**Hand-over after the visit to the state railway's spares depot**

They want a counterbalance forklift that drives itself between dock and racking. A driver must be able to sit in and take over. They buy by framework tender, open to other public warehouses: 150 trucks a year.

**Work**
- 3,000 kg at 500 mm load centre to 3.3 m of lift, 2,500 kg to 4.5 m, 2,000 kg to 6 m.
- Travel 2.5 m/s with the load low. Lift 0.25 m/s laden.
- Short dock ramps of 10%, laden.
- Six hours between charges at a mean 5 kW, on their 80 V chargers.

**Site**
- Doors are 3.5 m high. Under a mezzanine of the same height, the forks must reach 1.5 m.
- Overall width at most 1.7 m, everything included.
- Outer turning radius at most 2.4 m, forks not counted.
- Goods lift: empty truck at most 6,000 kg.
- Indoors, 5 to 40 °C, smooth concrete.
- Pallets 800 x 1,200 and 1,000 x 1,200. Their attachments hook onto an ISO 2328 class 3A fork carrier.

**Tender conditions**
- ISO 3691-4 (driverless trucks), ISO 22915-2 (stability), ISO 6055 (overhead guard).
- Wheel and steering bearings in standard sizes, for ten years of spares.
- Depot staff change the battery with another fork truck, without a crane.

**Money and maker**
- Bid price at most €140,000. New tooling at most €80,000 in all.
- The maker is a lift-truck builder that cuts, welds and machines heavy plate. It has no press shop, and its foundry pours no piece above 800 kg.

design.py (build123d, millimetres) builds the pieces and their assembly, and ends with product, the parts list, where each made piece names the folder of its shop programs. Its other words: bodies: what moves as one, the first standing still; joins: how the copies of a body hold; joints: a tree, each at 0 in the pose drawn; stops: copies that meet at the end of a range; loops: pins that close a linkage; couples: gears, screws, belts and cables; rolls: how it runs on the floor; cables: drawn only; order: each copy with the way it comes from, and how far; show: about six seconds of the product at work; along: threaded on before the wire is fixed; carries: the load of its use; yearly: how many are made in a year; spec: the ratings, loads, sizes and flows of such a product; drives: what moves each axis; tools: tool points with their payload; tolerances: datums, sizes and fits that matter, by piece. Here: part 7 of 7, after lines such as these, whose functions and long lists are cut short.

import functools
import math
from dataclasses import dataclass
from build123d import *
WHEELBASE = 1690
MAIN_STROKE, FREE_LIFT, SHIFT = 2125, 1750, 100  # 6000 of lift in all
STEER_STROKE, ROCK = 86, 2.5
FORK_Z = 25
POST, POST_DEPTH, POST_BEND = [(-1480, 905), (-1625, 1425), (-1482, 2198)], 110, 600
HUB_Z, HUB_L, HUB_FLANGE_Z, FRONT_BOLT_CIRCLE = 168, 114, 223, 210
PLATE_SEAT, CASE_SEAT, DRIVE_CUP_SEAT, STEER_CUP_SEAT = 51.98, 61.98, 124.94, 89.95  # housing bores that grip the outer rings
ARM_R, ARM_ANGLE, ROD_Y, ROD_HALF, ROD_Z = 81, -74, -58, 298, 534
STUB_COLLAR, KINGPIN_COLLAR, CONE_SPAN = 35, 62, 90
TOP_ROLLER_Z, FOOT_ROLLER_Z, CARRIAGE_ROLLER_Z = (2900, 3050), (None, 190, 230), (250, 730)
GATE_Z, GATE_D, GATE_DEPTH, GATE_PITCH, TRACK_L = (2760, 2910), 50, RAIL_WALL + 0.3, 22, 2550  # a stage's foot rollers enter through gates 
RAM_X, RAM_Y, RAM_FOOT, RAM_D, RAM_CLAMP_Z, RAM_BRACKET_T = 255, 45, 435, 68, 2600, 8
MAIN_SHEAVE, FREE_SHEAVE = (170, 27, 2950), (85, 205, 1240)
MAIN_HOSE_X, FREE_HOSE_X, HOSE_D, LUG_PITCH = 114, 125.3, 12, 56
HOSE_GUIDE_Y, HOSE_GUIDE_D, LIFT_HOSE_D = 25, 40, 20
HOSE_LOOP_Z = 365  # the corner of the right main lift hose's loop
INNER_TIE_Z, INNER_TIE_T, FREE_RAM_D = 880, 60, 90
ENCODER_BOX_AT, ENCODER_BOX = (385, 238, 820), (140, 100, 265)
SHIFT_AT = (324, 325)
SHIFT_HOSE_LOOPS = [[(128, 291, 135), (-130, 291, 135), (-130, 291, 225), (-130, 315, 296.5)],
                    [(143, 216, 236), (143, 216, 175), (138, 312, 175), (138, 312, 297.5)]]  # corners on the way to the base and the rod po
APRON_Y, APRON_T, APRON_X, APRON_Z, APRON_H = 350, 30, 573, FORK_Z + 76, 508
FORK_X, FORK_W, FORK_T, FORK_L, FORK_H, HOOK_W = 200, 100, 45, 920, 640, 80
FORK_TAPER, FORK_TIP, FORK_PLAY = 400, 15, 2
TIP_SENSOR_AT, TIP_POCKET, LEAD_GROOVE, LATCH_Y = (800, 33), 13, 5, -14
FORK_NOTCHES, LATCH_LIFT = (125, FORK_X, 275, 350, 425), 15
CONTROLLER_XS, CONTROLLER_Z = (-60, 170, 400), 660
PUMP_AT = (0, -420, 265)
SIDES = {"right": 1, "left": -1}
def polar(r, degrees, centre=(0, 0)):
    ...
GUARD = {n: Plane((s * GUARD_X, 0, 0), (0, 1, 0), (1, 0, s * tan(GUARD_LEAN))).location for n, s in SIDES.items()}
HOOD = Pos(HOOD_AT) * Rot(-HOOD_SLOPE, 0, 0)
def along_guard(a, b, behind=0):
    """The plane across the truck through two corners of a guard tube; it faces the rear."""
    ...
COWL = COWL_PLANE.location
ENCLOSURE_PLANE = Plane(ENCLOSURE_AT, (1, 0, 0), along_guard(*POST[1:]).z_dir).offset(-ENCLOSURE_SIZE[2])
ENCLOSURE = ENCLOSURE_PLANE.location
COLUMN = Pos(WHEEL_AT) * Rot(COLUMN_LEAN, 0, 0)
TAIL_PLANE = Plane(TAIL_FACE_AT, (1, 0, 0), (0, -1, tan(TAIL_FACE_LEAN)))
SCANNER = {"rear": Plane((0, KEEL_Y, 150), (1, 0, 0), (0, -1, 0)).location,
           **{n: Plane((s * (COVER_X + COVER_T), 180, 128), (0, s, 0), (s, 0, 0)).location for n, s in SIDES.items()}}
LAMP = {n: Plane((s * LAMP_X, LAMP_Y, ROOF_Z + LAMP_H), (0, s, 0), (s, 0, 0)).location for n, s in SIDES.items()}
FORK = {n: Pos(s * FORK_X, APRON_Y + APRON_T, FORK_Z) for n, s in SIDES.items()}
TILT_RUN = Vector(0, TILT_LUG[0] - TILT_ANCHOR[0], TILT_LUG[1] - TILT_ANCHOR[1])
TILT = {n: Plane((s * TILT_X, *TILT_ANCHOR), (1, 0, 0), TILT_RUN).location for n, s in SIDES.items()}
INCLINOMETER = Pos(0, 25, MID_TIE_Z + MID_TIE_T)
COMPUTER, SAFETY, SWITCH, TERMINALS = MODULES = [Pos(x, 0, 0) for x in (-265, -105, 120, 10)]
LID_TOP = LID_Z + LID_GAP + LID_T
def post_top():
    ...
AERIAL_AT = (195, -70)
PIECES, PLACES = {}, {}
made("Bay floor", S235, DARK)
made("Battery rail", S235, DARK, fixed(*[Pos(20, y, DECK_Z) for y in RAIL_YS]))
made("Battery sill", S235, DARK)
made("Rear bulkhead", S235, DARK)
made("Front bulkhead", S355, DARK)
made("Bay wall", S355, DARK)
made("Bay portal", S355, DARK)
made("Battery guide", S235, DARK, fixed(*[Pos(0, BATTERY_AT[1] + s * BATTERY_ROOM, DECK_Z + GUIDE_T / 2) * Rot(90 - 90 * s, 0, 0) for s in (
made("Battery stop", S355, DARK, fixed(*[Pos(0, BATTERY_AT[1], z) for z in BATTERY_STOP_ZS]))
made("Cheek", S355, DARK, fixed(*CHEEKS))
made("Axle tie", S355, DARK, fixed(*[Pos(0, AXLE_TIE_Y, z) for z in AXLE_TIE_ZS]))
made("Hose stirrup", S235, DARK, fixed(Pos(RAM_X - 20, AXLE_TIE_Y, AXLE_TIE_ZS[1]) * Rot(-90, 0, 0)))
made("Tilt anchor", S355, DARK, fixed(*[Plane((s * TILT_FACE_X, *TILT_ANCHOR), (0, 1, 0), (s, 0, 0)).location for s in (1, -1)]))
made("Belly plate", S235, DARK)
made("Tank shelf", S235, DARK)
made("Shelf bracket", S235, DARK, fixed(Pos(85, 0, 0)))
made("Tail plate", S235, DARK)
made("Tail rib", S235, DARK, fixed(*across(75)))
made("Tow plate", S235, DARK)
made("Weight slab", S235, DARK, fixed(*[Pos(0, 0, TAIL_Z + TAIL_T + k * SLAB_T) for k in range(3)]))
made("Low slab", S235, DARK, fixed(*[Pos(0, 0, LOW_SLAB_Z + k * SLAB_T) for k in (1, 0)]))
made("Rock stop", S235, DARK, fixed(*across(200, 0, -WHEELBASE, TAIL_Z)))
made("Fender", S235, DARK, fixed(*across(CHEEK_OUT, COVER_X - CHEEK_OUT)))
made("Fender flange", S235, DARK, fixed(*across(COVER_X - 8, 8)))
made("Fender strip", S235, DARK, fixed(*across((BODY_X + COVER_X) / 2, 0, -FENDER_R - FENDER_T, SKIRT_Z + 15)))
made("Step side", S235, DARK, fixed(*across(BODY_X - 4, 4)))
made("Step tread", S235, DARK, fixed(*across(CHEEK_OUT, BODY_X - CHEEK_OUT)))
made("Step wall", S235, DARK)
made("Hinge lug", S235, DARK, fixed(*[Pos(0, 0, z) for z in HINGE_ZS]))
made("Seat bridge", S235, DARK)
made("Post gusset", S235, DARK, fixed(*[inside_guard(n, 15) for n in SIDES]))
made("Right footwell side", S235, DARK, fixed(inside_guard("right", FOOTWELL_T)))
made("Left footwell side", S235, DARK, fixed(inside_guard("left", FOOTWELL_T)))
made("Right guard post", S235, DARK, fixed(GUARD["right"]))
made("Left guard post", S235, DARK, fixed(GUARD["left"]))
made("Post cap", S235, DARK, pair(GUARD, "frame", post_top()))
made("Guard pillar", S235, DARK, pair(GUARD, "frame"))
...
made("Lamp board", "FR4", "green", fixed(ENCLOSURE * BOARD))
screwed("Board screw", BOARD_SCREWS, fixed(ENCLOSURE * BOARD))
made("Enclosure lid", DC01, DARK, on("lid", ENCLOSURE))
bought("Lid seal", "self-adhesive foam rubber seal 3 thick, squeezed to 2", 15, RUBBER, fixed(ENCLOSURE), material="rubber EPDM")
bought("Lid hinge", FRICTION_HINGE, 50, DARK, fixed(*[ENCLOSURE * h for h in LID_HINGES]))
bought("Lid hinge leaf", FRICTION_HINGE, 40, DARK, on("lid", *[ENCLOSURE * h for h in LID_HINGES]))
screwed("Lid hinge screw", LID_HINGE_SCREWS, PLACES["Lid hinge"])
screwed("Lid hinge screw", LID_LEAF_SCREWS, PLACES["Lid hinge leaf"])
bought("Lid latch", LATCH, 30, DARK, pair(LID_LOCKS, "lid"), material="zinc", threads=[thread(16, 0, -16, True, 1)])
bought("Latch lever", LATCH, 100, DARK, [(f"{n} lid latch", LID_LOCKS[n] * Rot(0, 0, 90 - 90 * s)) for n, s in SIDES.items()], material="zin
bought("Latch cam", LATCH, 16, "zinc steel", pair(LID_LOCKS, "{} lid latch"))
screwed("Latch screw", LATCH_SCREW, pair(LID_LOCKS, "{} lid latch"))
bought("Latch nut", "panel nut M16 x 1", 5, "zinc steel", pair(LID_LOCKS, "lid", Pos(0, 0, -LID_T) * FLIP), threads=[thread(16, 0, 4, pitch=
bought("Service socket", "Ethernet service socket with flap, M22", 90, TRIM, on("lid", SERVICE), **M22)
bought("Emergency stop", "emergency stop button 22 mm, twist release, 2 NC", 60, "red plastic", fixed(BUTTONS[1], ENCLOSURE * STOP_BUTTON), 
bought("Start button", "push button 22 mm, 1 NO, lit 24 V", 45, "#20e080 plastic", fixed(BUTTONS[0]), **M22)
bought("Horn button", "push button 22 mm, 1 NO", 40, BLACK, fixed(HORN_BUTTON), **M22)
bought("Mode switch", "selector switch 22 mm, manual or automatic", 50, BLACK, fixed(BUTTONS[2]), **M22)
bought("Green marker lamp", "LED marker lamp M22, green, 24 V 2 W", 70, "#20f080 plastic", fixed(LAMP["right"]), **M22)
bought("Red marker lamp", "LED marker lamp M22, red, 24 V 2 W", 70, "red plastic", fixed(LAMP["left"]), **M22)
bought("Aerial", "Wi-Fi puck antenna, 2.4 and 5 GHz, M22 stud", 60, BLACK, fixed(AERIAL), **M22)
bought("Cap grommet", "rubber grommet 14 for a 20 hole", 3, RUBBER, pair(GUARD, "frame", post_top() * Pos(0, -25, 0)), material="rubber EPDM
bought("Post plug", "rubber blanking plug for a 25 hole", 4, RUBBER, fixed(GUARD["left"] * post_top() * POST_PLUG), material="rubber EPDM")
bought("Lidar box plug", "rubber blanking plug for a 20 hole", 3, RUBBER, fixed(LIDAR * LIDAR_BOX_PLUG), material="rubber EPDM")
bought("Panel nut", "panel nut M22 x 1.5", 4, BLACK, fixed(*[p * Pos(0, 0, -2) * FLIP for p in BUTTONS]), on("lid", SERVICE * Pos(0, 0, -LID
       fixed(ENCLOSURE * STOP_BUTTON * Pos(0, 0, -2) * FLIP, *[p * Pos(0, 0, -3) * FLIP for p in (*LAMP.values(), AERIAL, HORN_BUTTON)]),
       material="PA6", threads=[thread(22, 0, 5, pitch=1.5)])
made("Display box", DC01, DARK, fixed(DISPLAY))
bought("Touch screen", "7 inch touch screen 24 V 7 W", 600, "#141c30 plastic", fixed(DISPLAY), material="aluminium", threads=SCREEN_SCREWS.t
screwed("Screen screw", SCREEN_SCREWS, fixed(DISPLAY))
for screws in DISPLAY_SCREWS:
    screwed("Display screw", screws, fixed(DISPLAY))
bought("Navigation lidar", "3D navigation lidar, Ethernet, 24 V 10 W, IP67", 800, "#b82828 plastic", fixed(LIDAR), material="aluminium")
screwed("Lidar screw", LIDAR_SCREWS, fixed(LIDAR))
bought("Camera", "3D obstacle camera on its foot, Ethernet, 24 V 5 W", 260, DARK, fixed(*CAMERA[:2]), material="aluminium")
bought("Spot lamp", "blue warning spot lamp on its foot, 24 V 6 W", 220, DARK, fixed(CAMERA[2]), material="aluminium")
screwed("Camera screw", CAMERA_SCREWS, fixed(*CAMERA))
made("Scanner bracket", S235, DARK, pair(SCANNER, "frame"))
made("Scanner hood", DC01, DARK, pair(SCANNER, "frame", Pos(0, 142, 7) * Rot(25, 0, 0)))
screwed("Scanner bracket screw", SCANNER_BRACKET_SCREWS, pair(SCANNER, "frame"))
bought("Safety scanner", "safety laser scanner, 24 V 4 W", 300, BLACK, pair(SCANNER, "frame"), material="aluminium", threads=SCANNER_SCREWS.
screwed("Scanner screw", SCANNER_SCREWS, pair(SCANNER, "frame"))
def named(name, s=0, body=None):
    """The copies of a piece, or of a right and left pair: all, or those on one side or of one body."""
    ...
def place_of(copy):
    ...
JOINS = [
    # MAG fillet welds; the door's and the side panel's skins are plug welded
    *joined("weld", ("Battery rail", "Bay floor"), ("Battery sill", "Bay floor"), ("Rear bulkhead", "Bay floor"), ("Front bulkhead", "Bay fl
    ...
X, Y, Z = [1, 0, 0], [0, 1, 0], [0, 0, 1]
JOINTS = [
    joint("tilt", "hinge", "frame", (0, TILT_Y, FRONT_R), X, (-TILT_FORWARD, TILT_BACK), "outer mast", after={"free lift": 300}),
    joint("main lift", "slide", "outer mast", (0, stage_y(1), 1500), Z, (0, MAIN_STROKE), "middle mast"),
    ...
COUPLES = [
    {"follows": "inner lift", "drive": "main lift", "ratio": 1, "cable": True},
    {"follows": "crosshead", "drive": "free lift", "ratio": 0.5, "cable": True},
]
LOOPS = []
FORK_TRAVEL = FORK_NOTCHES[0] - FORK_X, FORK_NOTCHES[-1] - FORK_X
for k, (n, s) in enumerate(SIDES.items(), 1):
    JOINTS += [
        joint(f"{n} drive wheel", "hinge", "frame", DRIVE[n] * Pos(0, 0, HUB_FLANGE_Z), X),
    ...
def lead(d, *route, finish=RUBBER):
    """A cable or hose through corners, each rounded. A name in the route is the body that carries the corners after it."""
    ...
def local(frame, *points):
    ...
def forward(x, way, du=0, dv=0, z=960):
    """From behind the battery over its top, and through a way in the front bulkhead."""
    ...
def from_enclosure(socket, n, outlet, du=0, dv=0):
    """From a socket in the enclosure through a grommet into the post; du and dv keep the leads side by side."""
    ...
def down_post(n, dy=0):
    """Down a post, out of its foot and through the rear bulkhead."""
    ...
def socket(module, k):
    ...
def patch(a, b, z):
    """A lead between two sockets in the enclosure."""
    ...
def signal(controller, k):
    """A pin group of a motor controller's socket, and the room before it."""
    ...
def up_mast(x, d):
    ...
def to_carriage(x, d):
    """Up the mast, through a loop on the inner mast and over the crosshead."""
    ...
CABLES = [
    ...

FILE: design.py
    *[lead(4, *from_enclosure((270 + 10 * s, 25, 22), n, 1), *local(GUARD[n] * post_top(), (0, -25, -100), (0, -25, 22)), *local(LAMP[n], (s * 45, -22, 10), (s * 45, 0, -70), (0, 0, -70), (0, 0, -25))) for n, s in SIDES.items()],
    *[lead(4, *local(ENCLOSURE, (300, 25, 22), (300, 25, 110), (372, 3 * s - 80, 110), (372, 3 * s - 80, -25)), *local(along_guard(*POST[:2], behind=30).location, (374, 440, -15), (6 * s, 246, -30), (6 * s, 246, 12)),
           (4 * s, -1625, 1112), (4 * s, -1625, 950), (4 * s, -1740, 950), *local(TAIL_PLANE.location, (s * 170, 72, -50), (s * 170, 72, 0))) for s in (1, -1)],
    # Inside the enclosure: 24 V to each module, Ethernet from computer and safety controller to the switch, lamp board, aerial, stop button
    *[patch(socket(TERMINALS, k), end, z) for k, end, z in ((3, socket(COMPUTER, 1), 70), (4, socket(SAFETY, 4), 76), (5, socket(SWITCH, 3), 70))],
    patch(socket(COMPUTER, 4), socket(SWITCH, 4), 100), patch(socket(SAFETY, 7), socket(SWITCH, 5), 106), patch(socket(SAFETY, 8), (270, -25, 22), 112),
    lead(3, *local(ENCLOSURE, socket(SWITCH, 1), (*socket(SWITCH, 1)[:2], 70), (*AERIAL_AT, 70), (*AERIAL_AT, 17))),
    lead(5, *local(ENCLOSURE, socket(SAFETY, 6), (*socket(SAFETY, 6)[:2], 96), (-383, 45, 96))),
    # The service lead lies in a loop along the lid's hinges
    lead(5, *local(ENCLOSURE, socket(COMPUTER, 5), (*socket(COMPUTER, 5)[:2], 108), (-100, -15, 115), (-100, -72, 118)), "lid", *local(ENCLOSURE, (-325, -72, 105), (-325, -5, 78), (-325, -5, LID_TOP - 24))),
    # Mast sensors
    lead(5, *signal(2, 1), *forward(CONTROLLER_XS[2] + 12, 3, 14, 10, 985), (275, -380, 700), (275, -260, 442), (130, -150, 442), "outer mast", (130, HOSE_GUIDE_Y, 442),
         *local(INCLINOMETER, (130, 0, 40), (80, 0, 40), (65, 0, 10), (40, 0, 10))),
    lead(5, "outer mast", *local(INCLINOMETER, (0, 0, 20), (0, 0, 45), (200, -30, 10), (325, -30, 10), (325, 125, 10)), (345, 215, 1110), (345, 215, ENCODER_BOX_AT[2] + 150)),
    # Carriage: pallet camera, and from its ports the side-shift encoder and the fork-tip sensors, each with a loop for the fork's travel
    lead(8, *from_enclosure(socket(SWITCH, 0), "left", 2, 4, -4), *down_post("left", 16), (-470, -1280, 940), *forward(-470, 0, 14, 14, 940)[1:], (-MAIN_HOSE_X - 10.5, -280, 414), *to_carriage(-MAIN_HOSE_X - 10.5, 8),
         (-136, 270, 116), (-40, 270, 116), "fork apron", (72, 270, 116), (72, 322, 116), (0, 322, 116), (0, 397, 116), (0, 397, 175)),
    lead(4, "fork apron", (30, 397, 225), (30, 397, 282), (60, 362, 282), (285, 362, 282), (285, 362, SHIFT_AT[1]), (285, SHIFT_AT[0] + 12.5, SHIFT_AT[1])),
    *[lead(3, "fork apron", (s * 65, 397, 200), (s * 80, 385, 215), (s * 68, 385, 570), f"{n} fork", *local(FORK[n], (-s * 62, 8, 545), (-s * 62, 22.5, 330), (-s * 47.5, 22.5, 280), (-s * 47.5, 22.5, 42),
           (-s * 47.5, 29, 29), (-s * 47.5, 42, 22.5), *[(-s * 47.5, FORK_T + FORK_L - FORK_TAPER - y, 22.5) for y in (20, 0)],
           (-s * 47.5, TIP_SENSOR_AT[0] - 26, TIP_SENSOR_AT[1]), (-s * 45, TIP_SENSOR_AT[0] - 19, TIP_SENSOR_AT[1])))
      for n, s in SIDES.items()],
    # At 38 l/min: suction DN25 1.3 m/s, pressure and free lift DN12 5 m/s, return DN19 2.2 m/s, main lift 2 x DN10. Steering, tilt and side shift DN6
    # Pressure, free lift and side shift: tight-bend mast hose for sheaves, 210 bar, least inside radius 50 at DN12 and 32 at DN6
    # One valve section feeds all three rams; the free ram needs less pressure, and so runs out first
    lead(34, (37, -371.5, 716), (157, -371.5, 716), (157, -371.5, 490), (157, -415, 390), (157, -415, PUMP_AT[2] + 52)),
    lead(LIFT_HOSE_D, (215, -420, 265), (282, -420, 265), (282, -445, 350), (245, -505, 430), (245, -505, 500)),
    lead(26, (145, -478, 620), (145, -478, 716), (37, -476, 716)),
    *[lead(10, (60 + 20 * s, -1290, 295), (60 + 20 * s, -1290, 400), (13 * s, -1340, 400), (13 * s, -1500, 400), "steer axle", (45 * s, -1660, 415), (75 * s, ROD_Y - WHEELBASE, 420), (75 * s, ROD_Y - WHEELBASE, ROD_Z - 60)) for s in (1, -1)],
    *[lead(10, (205 + 15 * s, -455, 555 + 10 * k), *[(x, -328 + 20 * k, v) for x, v in ((205 + 15 * s, 555 + 10 * k), *[(190, 718), (-272, 718), (-272, 570)] * (s < 0))],
           f"{n} tilt cylinder", *local(TILT[n], (-45 * s, 62, z), (-25 * s, 62, z)))
      for n, s in SIDES.items() for k, z in enumerate((112, 132))],
    # Main lift: compact hose SAE 100R17, 210 bar. The short right one hangs in a loop under the valve block, which pays out through the hose stirrup as the mast tilts forward
    *[lead(16, (x, -472, 500), (x, -472, z), *[(x, -275, z), (s * RAM_X, -275, z)] * (s < 0), (s * RAM_X, -150, 435), "outer mast", (s * RAM_X, -40, 455), (s * RAM_X, RAM_Y - RAM_D / 2, 455))
      for x, z, s in ((250, HOSE_LOOP_Z, 1), (228, 435, -1))],
    lead(LIFT_HOSE_D, (205, -505, 500), (205, -505, 425), (205, -250, 425), (4.5 - MAIN_HOSE_X, -250, 430), *up_mast(4.5 - MAIN_HOSE_X, LIFT_HOSE_D), (0, 94, 400), (0, 94, 232), (0, FREE_SHEAVE[1] - FREE_RAM_D / 2, 232)),
    *[lead(10, (181 + 11 * k, -475, 500), (181 + 11 * k, -475, 455), (181 + 11 * k, -320, 455), (MAIN_HOSE_X + 14 * k - 7, -235, 448), *to_carriage(MAIN_HOSE_X + 14 * k - 7, 10),
           *loop) for k, loop in enumerate(SHIFT_HOSE_LOOPS)],
]

UP, DOWN, FRONT, REAR, RIGHT, LEFT = (0, 0, 1), (0, 0, -1), (0, 1, 0), (0, -1, 0), (1, 0, 0), (-1, 0, 0)
OUT, IN, AXIAL, BACK = "outboard", "inboard", "along its own z", "against its own z"


def put(way, travel, *names, s=0, body=None):
    """A step for each copy. Names joined by & are the parts of one unit. Without a travel, way is a path, mirrored on the left."""
    steps = []
    for name in names:
        for unit in zip(*[named(part, s, body) for part in name.split(" & ")]):
            place = place_of(unit[0])[1]
            out, axis = Vector(math.copysign(1, place.position.X), 0, 0), Plane(place).z_dir
            if travel:
                direction = {OUT: out, IN: -out, AXIAL: axis, BACK: -axis}.get(way, way)
                steps.append({"put": list(unit), "from": [round(v, 6) for v in direction], "travel": travel})
            else:
                steps.append({"put": list(unit), "path": [[out.X * x, y, z] for x, y, z in way]})
    return steps


def group(name, way, travel, *steps):
    """Built aside, then fitted; without a travel, way is a path."""
    return [{"group": name, "steps": [step for run in steps for step in run]}, {"put": [f"@{name}"], **({"from": list(way), "travel": travel} if travel else {"path": way})}]


def drive_unit(n, s):
    out, inward = (s, 0, 0), (-s, 0, 0)
    here = functools.partial(put, s=s)
    planets = [step for gear, bearing in zip(named("Planet gear", s), named("Planet needle bearing", s)) for step in group(f"{n} planet {gear[-1]}", inward, 60, put(out, 50, gear, bearing))]
    return group(f"{n} drive unit", out, 400,
                 here(out, 60, "Motor plate"), here(inward, 120, "Traction motor & Traction rotor"), here(AXIAL, 50, "Motor screw"), here(out, 50, "Motor pinion", "Case dowel"),
                 # The bearing is pressed into the bare case; a sleeve backs its inner ring while the sun shaft is pressed in.
                 group(f"{n} gear case", out, 80, here(out, 60, "Gear case"), here(inward, 90, "Case bearing inner & Case bearing outer"), here(out, 90, "Sun shaft"),
                       here([(0, -40, 0), (-60, 0, 0)], 0, "Gear key"), here(inward, 70, "Stage gear", "Plate bearing inner & Plate bearing outer")),
                 here(out, 130, "Nose screw"), here(AXIAL, 45, "Case screw", "Oil plug"), here(inward, 80, "Brake magnet & Brake disc"), here(AXIAL, 90, "Brake screw"), here(out, 80, "Ring gear"),
                 group(f"{n} carrier", out, 80, here(out, 40, "Planet carrier"), planets, here(inward, 80, "Planet pin")),
                 here(out, 60, "Drive spindle"), here(out, 240, "Ring dowel", "Ring screw"),
                 group(f"{n} drive hub", out, 130, here(out, 40, "Drive hub"), here(AXIAL, 70, "Drive bearing cup & Drive bearing cone"), here(inward, 30, "Drive hub seal")),
                 here(out, 40, "Drive hub nut"), here(out, 190, "Half shaft"), here(AXIAL, 50, "Half shaft screw"))


def knuckle(n, s):
    out = (s, 0, 0)
    here = functools.partial(put, s=s)
    return [*group(f"{n} knuckle", DOWN, 200, here(REAR, 120, "Kingpin", "Steering arm"), here(DOWN, 60, "Knuckle head", "Knuckle leg"), here(out, 140, "Stub axle"),
                   group(f"{n} rear hub", out, 140, here(out, 40, "Rear hub"), here(AXIAL, 60, "Hub bearing cup & Hub bearing cone"), here(BACK, 60, "Rear hub seal")),
                   here(out, 40, "Rear hub nut", named("Grease cap", s)[0]),
                   here(UP, 200, "Link bush"), here(REAR, 120, "Steering link"), here(UP, 200, named("Link pin", s)[0]), here(DOWN, 50, named("Link circlip", s)[0])),
            *here(UP, 50, "Kingpin nut")]


def wheel(end, n, s):
    return [*group(f"{n} {end.lower()} wheel", (s, 0, 0), 320, put(IN, 60, f"{end} rim", f"{end} rim flange", s=s), put(OUT, 240, f"{end} wheel disc", f"{end} tyre", s=s)),
            *put(AXIAL, 150, f"{end} wheel bolt", s=s)]


def sheaves(kind, way):
    return [step for n in SIDES for step in (*group(f"{n} {kind} sheave", way, 200, put(RIGHT, 60, "Chain sheave", "Sheave bush", body=f"{n} {kind} sheave")),
                                            *put(way, 200, "Hose sheave", body=f"{n} {kind} hose sheave"))]


def anchors(body):
    return [*put(UP, 160, "Anchor jam nut", "Head anchor", "Chain anchor", body=body), *put(DOWN, 120, "Anchor nut", body=body)]


def rollers(body):
    """The stubs are welded before the rollers are pressed on."""
    return put(AXIAL, 60, "Roller stub", "Load roller", "Head roller", "Thrust pad", body=body)


def through_gates(stage):
    """A stage leaves the one round it by rising until its foot rollers pass out forward."""
    return [[0, 0, GATE_Z[stage - 1] - FOOT_ROLLER_Z[stage]], [0, 500, 0]]


COWL_WAY, ENCLOSURE_WAY, COLUMN_WAY, HOOD_WAY = (tuple(Plane(frame).z_dir) for frame in (COWL, ENCLOSURE, COLUMN, HOOD))

MAST = group(
    "mast", FRONT, 900,
    put(UP, 100, "Right outer rail"), put(REAR, 200, "Outer middle tie"), put(FRONT, 200, "Left outer rail"), put(REAR, 200, "Mast hanger", "Rail rib", "Outer foot tie", "Ram shelf", "Outer head tie"),
    put(OUT, 100, "Head plate"), put(UP, 200, "Head rib", "Head tube"), put(OUT, 100, "Head brace", "Head guard plate", "Ram bracket", "Tilt lug", "Encoder box"),
    put(RIGHT, 200, "Encoder box floor"), rollers("outer mast"),
    put(UP, 300, "Lift height encoder"), put(AXIAL, 20, "Encoder screw"), put(UP, 60, "Tilt encoder", "Inclinometer screw"), anchors("outer mast"),
    put([(*polar(300, 120), 0)], 0, "Main lift cylinder & Main lift rod"), put(AXIAL, 60, "Ram foot screw"), put(IN, 120, "Ram clamp"), put(OUT, 40, "Ram clamp nut"),
    group("middle mast", through_gates(1), 0,
          put(UP, 100, "Right middle rail"), put(REAR, 200, "Middle crown"), put(FRONT, 200, "Left middle rail"), put(DOWN, 60, "Middle foot tie"), put(OUT, 60, "Rail track", body="middle mast"),
          put(REAR, 150, "Sheave lug"), rollers("middle mast"),
          group("inner mast", through_gates(2), 0,
                put(UP, 100, "Right inner rail"), put(REAR, 200, "Inner foot tie"), put(FRONT, 200, "Left inner rail"), put(REAR, 200, "Inner middle tie", "Inner tie web", "Inner head tie"),
                put(OUT, 60, "Rail track", body="inner mast"), put(IN, 60, "Carriage stop"), rollers("inner mast"), anchors("inner mast"),
                group("free ram", FRONT, 300, put(UP, 100, "Free lift cylinder & Free lift rod"), sheaves("free", FRONT), put(LEFT, 330, "Crosshead pin"), put(RIGHT, 20, "Sheave circlip-3")),
                put(AXIAL, 100, "Free ram screw"),
                group("carriage", DOWN, 1200, put(UP, 60, "Lower carriage bar"), put(REAR, 100, "Roller plate", "Chain lug"), put(FRONT, 100, "Upper carriage bar"),
                      rollers("carriage"), anchors("carriage"), put(UP, 300, "Slide pad", "Pad screw", "Upper wear strip"), put(FRONT, 50, "Lower wear strip"))),
          sheaves("main", REAR), put(IN, 140, "Sheave pin"), put(OUT, 15, "Sheave circlip", body="middle mast")),
    put(AXIAL, 100, "Ram head bolt"))
ORDER = [
    *put(UP, 300, "Bay floor", "Battery rail", "Battery sill", "Battery guide", "Rear bulkhead", "Front bulkhead"), *put(LEFT, 200, "Bay wall"), *put(RIGHT, 1200, "Battery stop", "Bay portal"),
    *put(FRONT, 700, "Cheek", "Axle tie"), *put(DOWN, 100, "Belly plate", "Hose stirrup"), *put(UP, 600, "Shelf bracket", "Tank shelf"),
    *put(OUT, 350, "Tilt anchor", "Fender", "Fender flange", "Step tread", "Step side", "Fender strip"), *put(REAR, 450, "Tail plate", "Low slab", "Tail rib", "Tow plate"), *put(DOWN, 600, "Rock stop"), *put(UP, 300, "Weight slab"),
    *put(RIGHT, 100, "Hinge lug"), *put(UP, 400, "Post gusset", "Step wall", "Right footwell side", "Left footwell side"), *put(OUT, 300, "Guard post", "Guard pillar"),
    *put(FRONT, 500, "Cowl plate"), *put(COWL_WAY, 150, "Column bracket"), *put(OUT, 100, "Roof rail"), *put(UP, 100, "Post cap"), *put(DOWN, 200, "Roof slat", "Roof header"),
    *put(UP, 150, "Roof plate", "Lamp bracket", "Lidar pedestal", "Lidar base", "Lidar box", "Lidar deck"), *put(REAR, 300, "Rear panel"),
    *put(REAR, 300, "Enclosure back"), *put(ENCLOSURE_WAY, 300, "Enclosure top", "Enclosure bottom", "Enclosure bezel"),
    *put(REAR, 150, "Grab handle", "Display bracket", "Display post", "Display leaf", "Display rod", "Display back"), *put(UP, 300, "Seat bridge"),
    *put(OUT, 400, "Mast pivot bush", "Unit dowel"), *put(AXIAL, 40, "Front grommet"), *put(AXIAL, 60, "Fender grommet", "Bridge grommet", "Display grommet"), *put(BACK, 60, "Rear grommet"), *put(OUT, 60, "Cheek grommet"),
    *put([(0, 20, 0), (-70, 0, 0), (0, 300, 0)], 0, "Main contactor"), *put(FRONT, 300, "Motor controller", "Safety contactor", "Fuse box", "Converter", "Motion monitor"),
    *put([(0, 0, 60), (0, 300, 0), (900, 0, 0)], 0, "Steering pump"), *put(FRONT, 700, "Valve block"), *put(DOWN, 300, "Horn"),
    *put(AXIAL, 400, *named("Unit screw")[:-8]), *put([(0, 0, 160), (0, 350, 0)], 0, *named("Unit screw")[-8:-4]), *put(AXIAL, 160, "Load sensor", "Horn screw", "Controller screw", *named("Unit screw")[-4:]),
    *group("pump set", FRONT, 700, put(RIGHT, 60, "Pump motor", "Gear pump"), put(AXIAL, 150, "Pump screw")), *put([(0, 0, 228), (0, 700, 0)], 0, "Pump motor bolt"),
    *put(UP, 300, "Tank pad"), *put([(0, 0, 46), (0, 800, 0)], 0, "Oil tank"), *put(UP, 230, "Tank breather", "Oil filter", "Port screw"), *put(UP, 300, "Tank strap", "Strap screw"),
    *[step for n, s in SIDES.items() for step in drive_unit(n, s)], *put(AXIAL, 350, "Drive unit bolt"),
    *group("steer axle", DOWN, 650, put(UP, 60, "Steer beam"), put(OUT, 100, "Kingpin boss"), put(REAR, 160, "Axle pivot pin"), put(AXIAL, 60, "Thrust washer"),
           put(AXIAL, 60, "Kingpin bearing cup & Kingpin bearing cone"), put(BACK, 60, "Kingpin seal"), *[knuckle(n, s) for n, s in SIDES.items()], put(UP, 40, "Kingpin cap", "Encoder magnet", "Steering angle encoder"),
           put(REAR, 200, "Steering cylinder & Steering rod"), put(AXIAL, 60, "Steering cylinder bolt"), put(UP, 200, "Link pin-3", "Link pin-4"), put(DOWN, 50, "Link circlip-3", "Link circlip-4"),
           *[group(f"trunnion {k}", way, 100, put(way, 60, f"Trunnion block-{k}", f"Trunnion bush-{k}")) for k, way in ((1, FRONT), (2, REAR))]),
    *put(AXIAL, 130, "Trunnion bolt"), *[step for end in ("Front", "Rear") for n, s in SIDES.items() for step in wheel(end, n, s)],
    *put(REAR, 500, "Counterweight"), *put(AXIAL, 300, "Weight washer", "Low weight bolt", "High weight bolt"),
    *put(REAR, 300, "Tail insert", "Right tail light", "Left tail light"), *put(AXIAL, 80, "Cover washer-1", "Cover washer-2", "Insert screw"),
    *put([(0, 0, 20), 1.5 * TILT_RUN], 0, "Tilt cylinder & Tilt rod"), *put([(103, 0, 0), (0, 0, 110), (-60, 0, 0), (0, 0, 500)], 0, "Anchor pin-1"), *put(LEFT, 350, "Anchor pin-2"), *put(IN, 15, "Anchor circlip"),
    *MAST, *put([(-172, 0, 0), (0, 0, 400), (0, 600, 0)], 0, "Mast pivot pin", "Pivot screw"),
    *put(AXIAL, 110, "Tilt pin", "Tilt pin bolt"),
    *group("apron", RIGHT, 1000, put(REAR, 100, "Fork apron", "Shifter hook", "Shifter lug")), *put(FRONT, 200, "Shift cylinder & Shift rod"), *put(AXIAL, 60, "Shift base bolt", "Shift rod bolt"),
    *group("wire post", RIGHT, 600, put(UP, 50, "Wire post", "Wire arm")), *put(AXIAL, 100, "Wire post screw"),
    *[step for n, s in SIDES.items() for step in (
        *group(f"{n} fork", [[-s * FORK_X, 0, 0], [0, 0, 22], [0, 300, 0]], 0, put(REAR, 100, "Fork", s=s), put(AXIAL, 40, "Fork tip sensor", "Tip sensor screw", s=s)),
        *put(UP, 80, "Fork latch & Fork latch pin", s=s))],
    *put(UP, 60, "Fork stop screw"), *put(FRONT, 100, "Pallet camera", "Pallet camera screw"),
    *group("backrest", UP, 600, put(FRONT, 100, "Backrest hoop", "Backrest rail", "Backrest upright"), put(REAR, 100, "Backrest stay")), *put(AXIAL, 60, "Backrest bolt"),
    *put(RIGHT, 1200, "Battery"), *put(AXIAL, 60, "Battery bolt"),
    *group("door", RIGHT, 200, put(RIGHT, 50, "Battery door", "Door skin", "Door rib-1", "Hinge leaf", "Lock body & Lock plug"), put(LEFT, 50, "Lock nut"), put(REAR, 50, "Hinge socket half & Hinge ring & Hinge pin half")),
    *put([(-5, 0, 0), (0, 60, 0), (0, 0, 450)], 0, "Lock cam"), *put([(-10, 0, 0), (0, 0, 450)], 0, "Cam screw"),
    *put([(0, 0, 22), (-1200, 0, 0)], 0, "Floor plate"), *put(UP, 60, "Floor grommet", "Hatch plug", "Floor screw", "Pedal-2", "Pedal-1", "Pedal screw"), *put(COWL_WAY, 100, "Dash cover", "Dash pod", "Dash screw"),
    *put(COLUMN_WAY, 200, "Steering column & Steering shaft"), *put(AXIAL, 40, "Column bolt"), *put([-120 * Plane(COLUMN).y_dir, 450 * Plane(COLUMN).z_dir], 0, "Column shroud"), *put(AXIAL, 60, "Cover washer-3", "Cover washer-4", "Shroud screw"), *put(AXIAL, 300, "Steering wheel", "Steering wheel screw"),
    *put(HOOD_WAY, 180, "Hood", "Hood sleeve"),
    *group("armrest", RIGHT, 500, put(HOOD_WAY, 100, "Armrest foot", "Armrest strut", "Armrest plate", "Arm pad"),
           group("console", HOOD_WAY, 100, put(AXIAL, 80, "Armrest console", "Control lever", "Lever nut", "Horn button", "Panel nut-9")), put(AXIAL, 25, "Arm pad screw", "Console screw", "Strut screw")),
    *put(AXIAL, 30, "Armrest screw"), *put(HOOD_WAY, 20, "Seat"), *put(AXIAL, 30, "Seat screw"),
    *group("side panel", LEFT, 200, put(LEFT, 50, "Side panel", "Side panel skin", "Door rib-2")), *put(AXIAL, 80, "Panel screw"),
    *put(OUT, 60, "Wheel cover", "Cover grommet", "Cover screw"),
    *[step for k, frame in enumerate(SCANNER.values(), 1) for step in group(
        f"scanner {k}", tuple(Plane(frame).z_dir), 100, put(UP, 100, f"Scanner bracket-{k}", f"Scanner hood-{k}"), put(AXIAL, 130, f"Safety scanner-{k}", f"Scanner screw-{2 * k - 1}", f"Scanner screw-{2 * k}"))],
    *put(AXIAL, 20, "Scanner bracket screw"),
    *put(AXIAL, 200, "Grommet", "Vehicle computer", "Safety controller", "Radio switch", "Terminal block", "Module screw", "Board standoff", "Lamp board", "Board screw", "Emergency stop-2"), *put(AXIAL, 60, "Panel nut-5", "Cap grommet", "Post plug", "Lidar box plug"), *put([-40 * ENCLOSURE_PLANE.z_dir, (0, 200, 200), (-1000, 0, 0)], 0, "Aerial"), *put(AXIAL, 200, "Panel nut-8"),
    *put(AXIAL, 50, "Lid seal"),
    *group("enclosure lid", [list(-14 * ENCLOSURE_PLANE.y_dir), list(200 * ENCLOSURE_PLANE.z_dir)], 0,
           put(AXIAL, 50, "Enclosure lid", "Lid latch & Latch lever", "Latch nut", "Service socket", "Panel nut-4"), put(BACK, 30, "Latch cam"), put(AXIAL, 30, "Latch screw")),
    *put(AXIAL, 50, "Lid hinge & Lid hinge leaf", "Lid hinge screw"),
    *group("display", REAR, 120, put(AXIAL, 60, "Display box", "Start button", "Emergency stop-1", "Mode switch", "Panel nut-1", "Panel nut-2", "Panel nut-3"), put(BACK, 100, "Touch screen"), put(AXIAL, 30, "Screen screw")),
    *put(AXIAL, 30, "Display screw"), *put(AXIAL, 60, "Green marker lamp", "Red marker lamp", "Panel nut-6", "Panel nut-7", "Navigation lidar", "Lidar screw", "Camera", "Spot lamp"), *put(AXIAL, 15, "Camera screw"),
]

BODIES = {"frame": []}

for name in PLACES:
    for copy in named(name):
        BODIES.setdefault(place_of(copy)[0], []).append(copy)

product = {
    "name": "Autonomous counterbalance forklift robot, 3 t",
    "yearly": 150,
    "pieces": PIECES,
    "bodies": BODIES,
    "joins": JOINS,
    "joints": JOINTS,
    "loops": LOOPS,
    "couples": COUPLES,
    "stops": [
        {"joint": "axle rock", "at": -ROCK, "between": ["Steer beam-1", "Rock stop-1"]}, {"joint": "axle rock", "at": ROCK, "between": ["Steer beam-1", "Rock stop-2"]},
        *[{"joint": name, "at": at, "between": [f"{rod}-1", f"{barrel}-1"]} for name, ends, rod, barrel in (
            ("steer", (-STEER_STROKE, STEER_STROKE), "Steering rod", "Steering cylinder"), ("main lift", (0, MAIN_STROKE), "Main lift rod", "Main lift cylinder"),
            ("free lift", (-FORK_Z,), "Free lift rod", "Free lift cylinder"), ("side shift", (-SHIFT, SHIFT), "Shift rod", "Shift cylinder")) for at in ends],
        *[{"joint": f"{n} fork", "at": at, "between": [f"Fork-{k}", f"Fork stop screw-{k + 2 * end}"]} for k, n in enumerate(SIDES, 1) for end, at in enumerate(FORK_TRAVEL)],
        *[{"joint": f"{n} fork latch", "at": at, "between": [f"Fork latch pin-{k}", f"Fork latch-{k}"]} for k, n in enumerate(SIDES, 1) for at in (0, LATCH_LIFT)],
        {"joint": "lid", "at": 0, "between": ["Enclosure lid-1", "Lid seal-1"]},
        {"joint": "free lift", "at": FREE_LIFT, "between": ["Load roller-7", "Carriage stop-1"]}, {"joint": "door", "at": 0, "between": ["Battery door-1", "Front bulkhead-1"]},
    ],
    "rolls": {"along": Y, "wheels": [[f"{n} {kind} wheel", f"{tyre} tyre-{k}"] for k, n in enumerate(SIDES, 1) for kind, tyre in (("drive", "Front"), ("rear", "Rear"))]},
    # Cylinders are rated at 160 bar and peak at the relief's 180 (steering 67 and 78). Their "brake" is a load-holding valve
    "drives": [
        *[{"joint": f"{n} drive wheel", "by": [f"Traction motor-{k}", f"Traction rotor-{k}"], "rated": 660, "peak": 2150, "speed": 494, "brake": True} for k, n in enumerate(SIDES, 1)],
        {"joint": "steer", "by": ["Steering cylinder-1", "Steering rod-1"], "rated": 19000, "peak": 22000, "speed": 50},
        {"joint": "tilt", "by": ["Tilt cylinder-1", "Tilt rod-1"], "rated": 51000, "peak": 57000, "speed": 3, "brake": True},
        {"joint": "main lift", "by": ["Main lift cylinder-1", "Main lift rod-1"], "rated": 79000, "peak": 88000, "speed": 125, "brake": True},
        {"joint": "free lift", "by": ["Free lift cylinder-1", "Free lift rod-1"], "rated": 40000, "peak": 45000, "speed": 250, "brake": True},
        {"joint": "side shift", "by": ["Shift cylinder-1", "Shift rod-1"], "rated": 23500, "peak": 26500, "speed": 80, "brake": True},
    ],
    # Load chart at 500 mm: 3000 kg to 3300 of lift, 2500 kg to 4500, 2000 kg to 6000. With the mast upright the truck then tips at a slope of 9.4, 10.8 and 12.2%; ISO 22915-2 asks 4%.
    # Above 3300 the safety controller, by lift pressure, height and tilt, keeps to the chart, and to 2 degrees of tilt forward and 5 back. One rating is listed for all heights
    # With over 2500 kg the 2 degrees forward hold from the end of the free lift. Above 500 of lift it holds travel to 0.3 m/s, so that a stop by the brakes cannot tip the truck.
    # With over 2600 kg it holds the side shift at centre, for the front tyres' sake, and lets a load that was picked up off centre only down.
    # Without the pallet camera, which reads the side-shift encoder, it lifts 2600 kg at most. It also limits forward tilt so that no front tyre carries over 3800 kg.
    "tools": [{"on": "Fork-1", "at": [0, APRON_Y + APRON_T + FORK_T + 500, FORK_Z + FORK_T], "payload_kg": 3000}],
    "carries": [{"on": named("Fork"), "newtons": 29400}],
    # 80 V, 460 Ah battery, 400 A: plug, 120 mm2 leads, 425 A fuse, main and safety contactor in series, then a 225 A fuse and a 50 mm2 pair of its own for each controller.
    #   Controllers 1 and 2 feed the left and right traction motor (190 A peak, three 25 mm2 leads each), controller 3 the pump motor (210 A). They share the battery's 400 A over CAN:
    #   traction draws 2 x 185 A alone, and 2 x 80 A while the pump runs.
    # Ahead of the contactors, through the fuse box: the steering pump with its own driver (22 A), so that the truck still steers while it brakes, and the converter (8 A). No pole is tied to the frame.
    # 24 V, 25 A from the converter. A 15 A fuse feeds the motion monitor, and through its safe outputs both contactor coils and the controllers' brake and valve supply.
    #   A 10 A fuse feeds the terminal block in the enclosure: computer 2 A; safety controller with scanners and lamp board 2 A; switch, and by PoE lidar, cameras and screen, 1.9 A.
    # Controllers 1 and 2 each drive their motor's brake (2.2 A) and read its encoder through one cable; controller 1 also drives the horn (1 A), from the horn button, and before
    #   each automatic start and in reverse. Controller 3 drives the six valve coils and reads the pump's encoder.
    # CAN: tilt and lift height encoders, steering column, pedals, levers and horn button, at the controllers' sockets; the trunk runs up the right post to the computer.
    # Ethernet, at the switch: computer, safety controller, lidar, both cameras, screen, and the pallet camera, which also reads the side-shift encoder and the fork-tip sensors.
    # Both stop buttons, the start button, the mode switch and the three scanners are wired to the safety controller. Over the safety bus the motion monitor gives it wheel speeds,
    #   steering angle and lift pressure, by which it switches the scanners' fields. A stop takes the torque off, cuts brakes and valves so that they close, and opens both
    #   contactors, whose mirror contacts are read back; the steering pump stops 2 s later. Lifting slows above 60 C of oil and stops at 70.
    "cables": CABLES,
    "order": ORDER,
    "show": [
        {"move": {"roll": 900}, "seconds": 1.2},
        {"move": {"free lift": 300, "tilt": 8, "side shift": 80}, "seconds": 1},
        {"move": {"free lift": FREE_LIFT, "tilt": 0, "roll": 1400}, "seconds": 1.3},
        {"move": {"main lift": 1200, "side shift": -80}, "seconds": 1.3},
        {"move": {"main lift": 0, "free lift": 200, "side shift": 0, "roll": 0}, "seconds": 1.5},
        {"move": {"steer": 80, "steering wheel": 540}, "seconds": 0.8},
        {"move": {"steer": 0, "steering wheel": 0, "free lift": 0}, "seconds": 0.7},
    ],
    "tolerances": {"together": [["Motor plate", "Gear case"]],
                   "Drive hub": {"features": [{"at": [0, 0, z], "d": DRIVE_CUP_SEAT, "size": "JS8"} for z in (HUB_Z + 5, HUB_Z + HUB_L - 5)]},
                   **{name: {"features": [{"at": [0, 0, z], "d": seat, "size": "JS8"} for z in (0, CONE_SPAN)]} for name, seat in (("Kingpin boss", DRIVE_CUP_SEAT), ("Rear hub", STEER_CUP_SEAT))}},
    "spec": {"grams": 5000000, "volts": 80, "watts": 5000, "run_hours": 6},
}
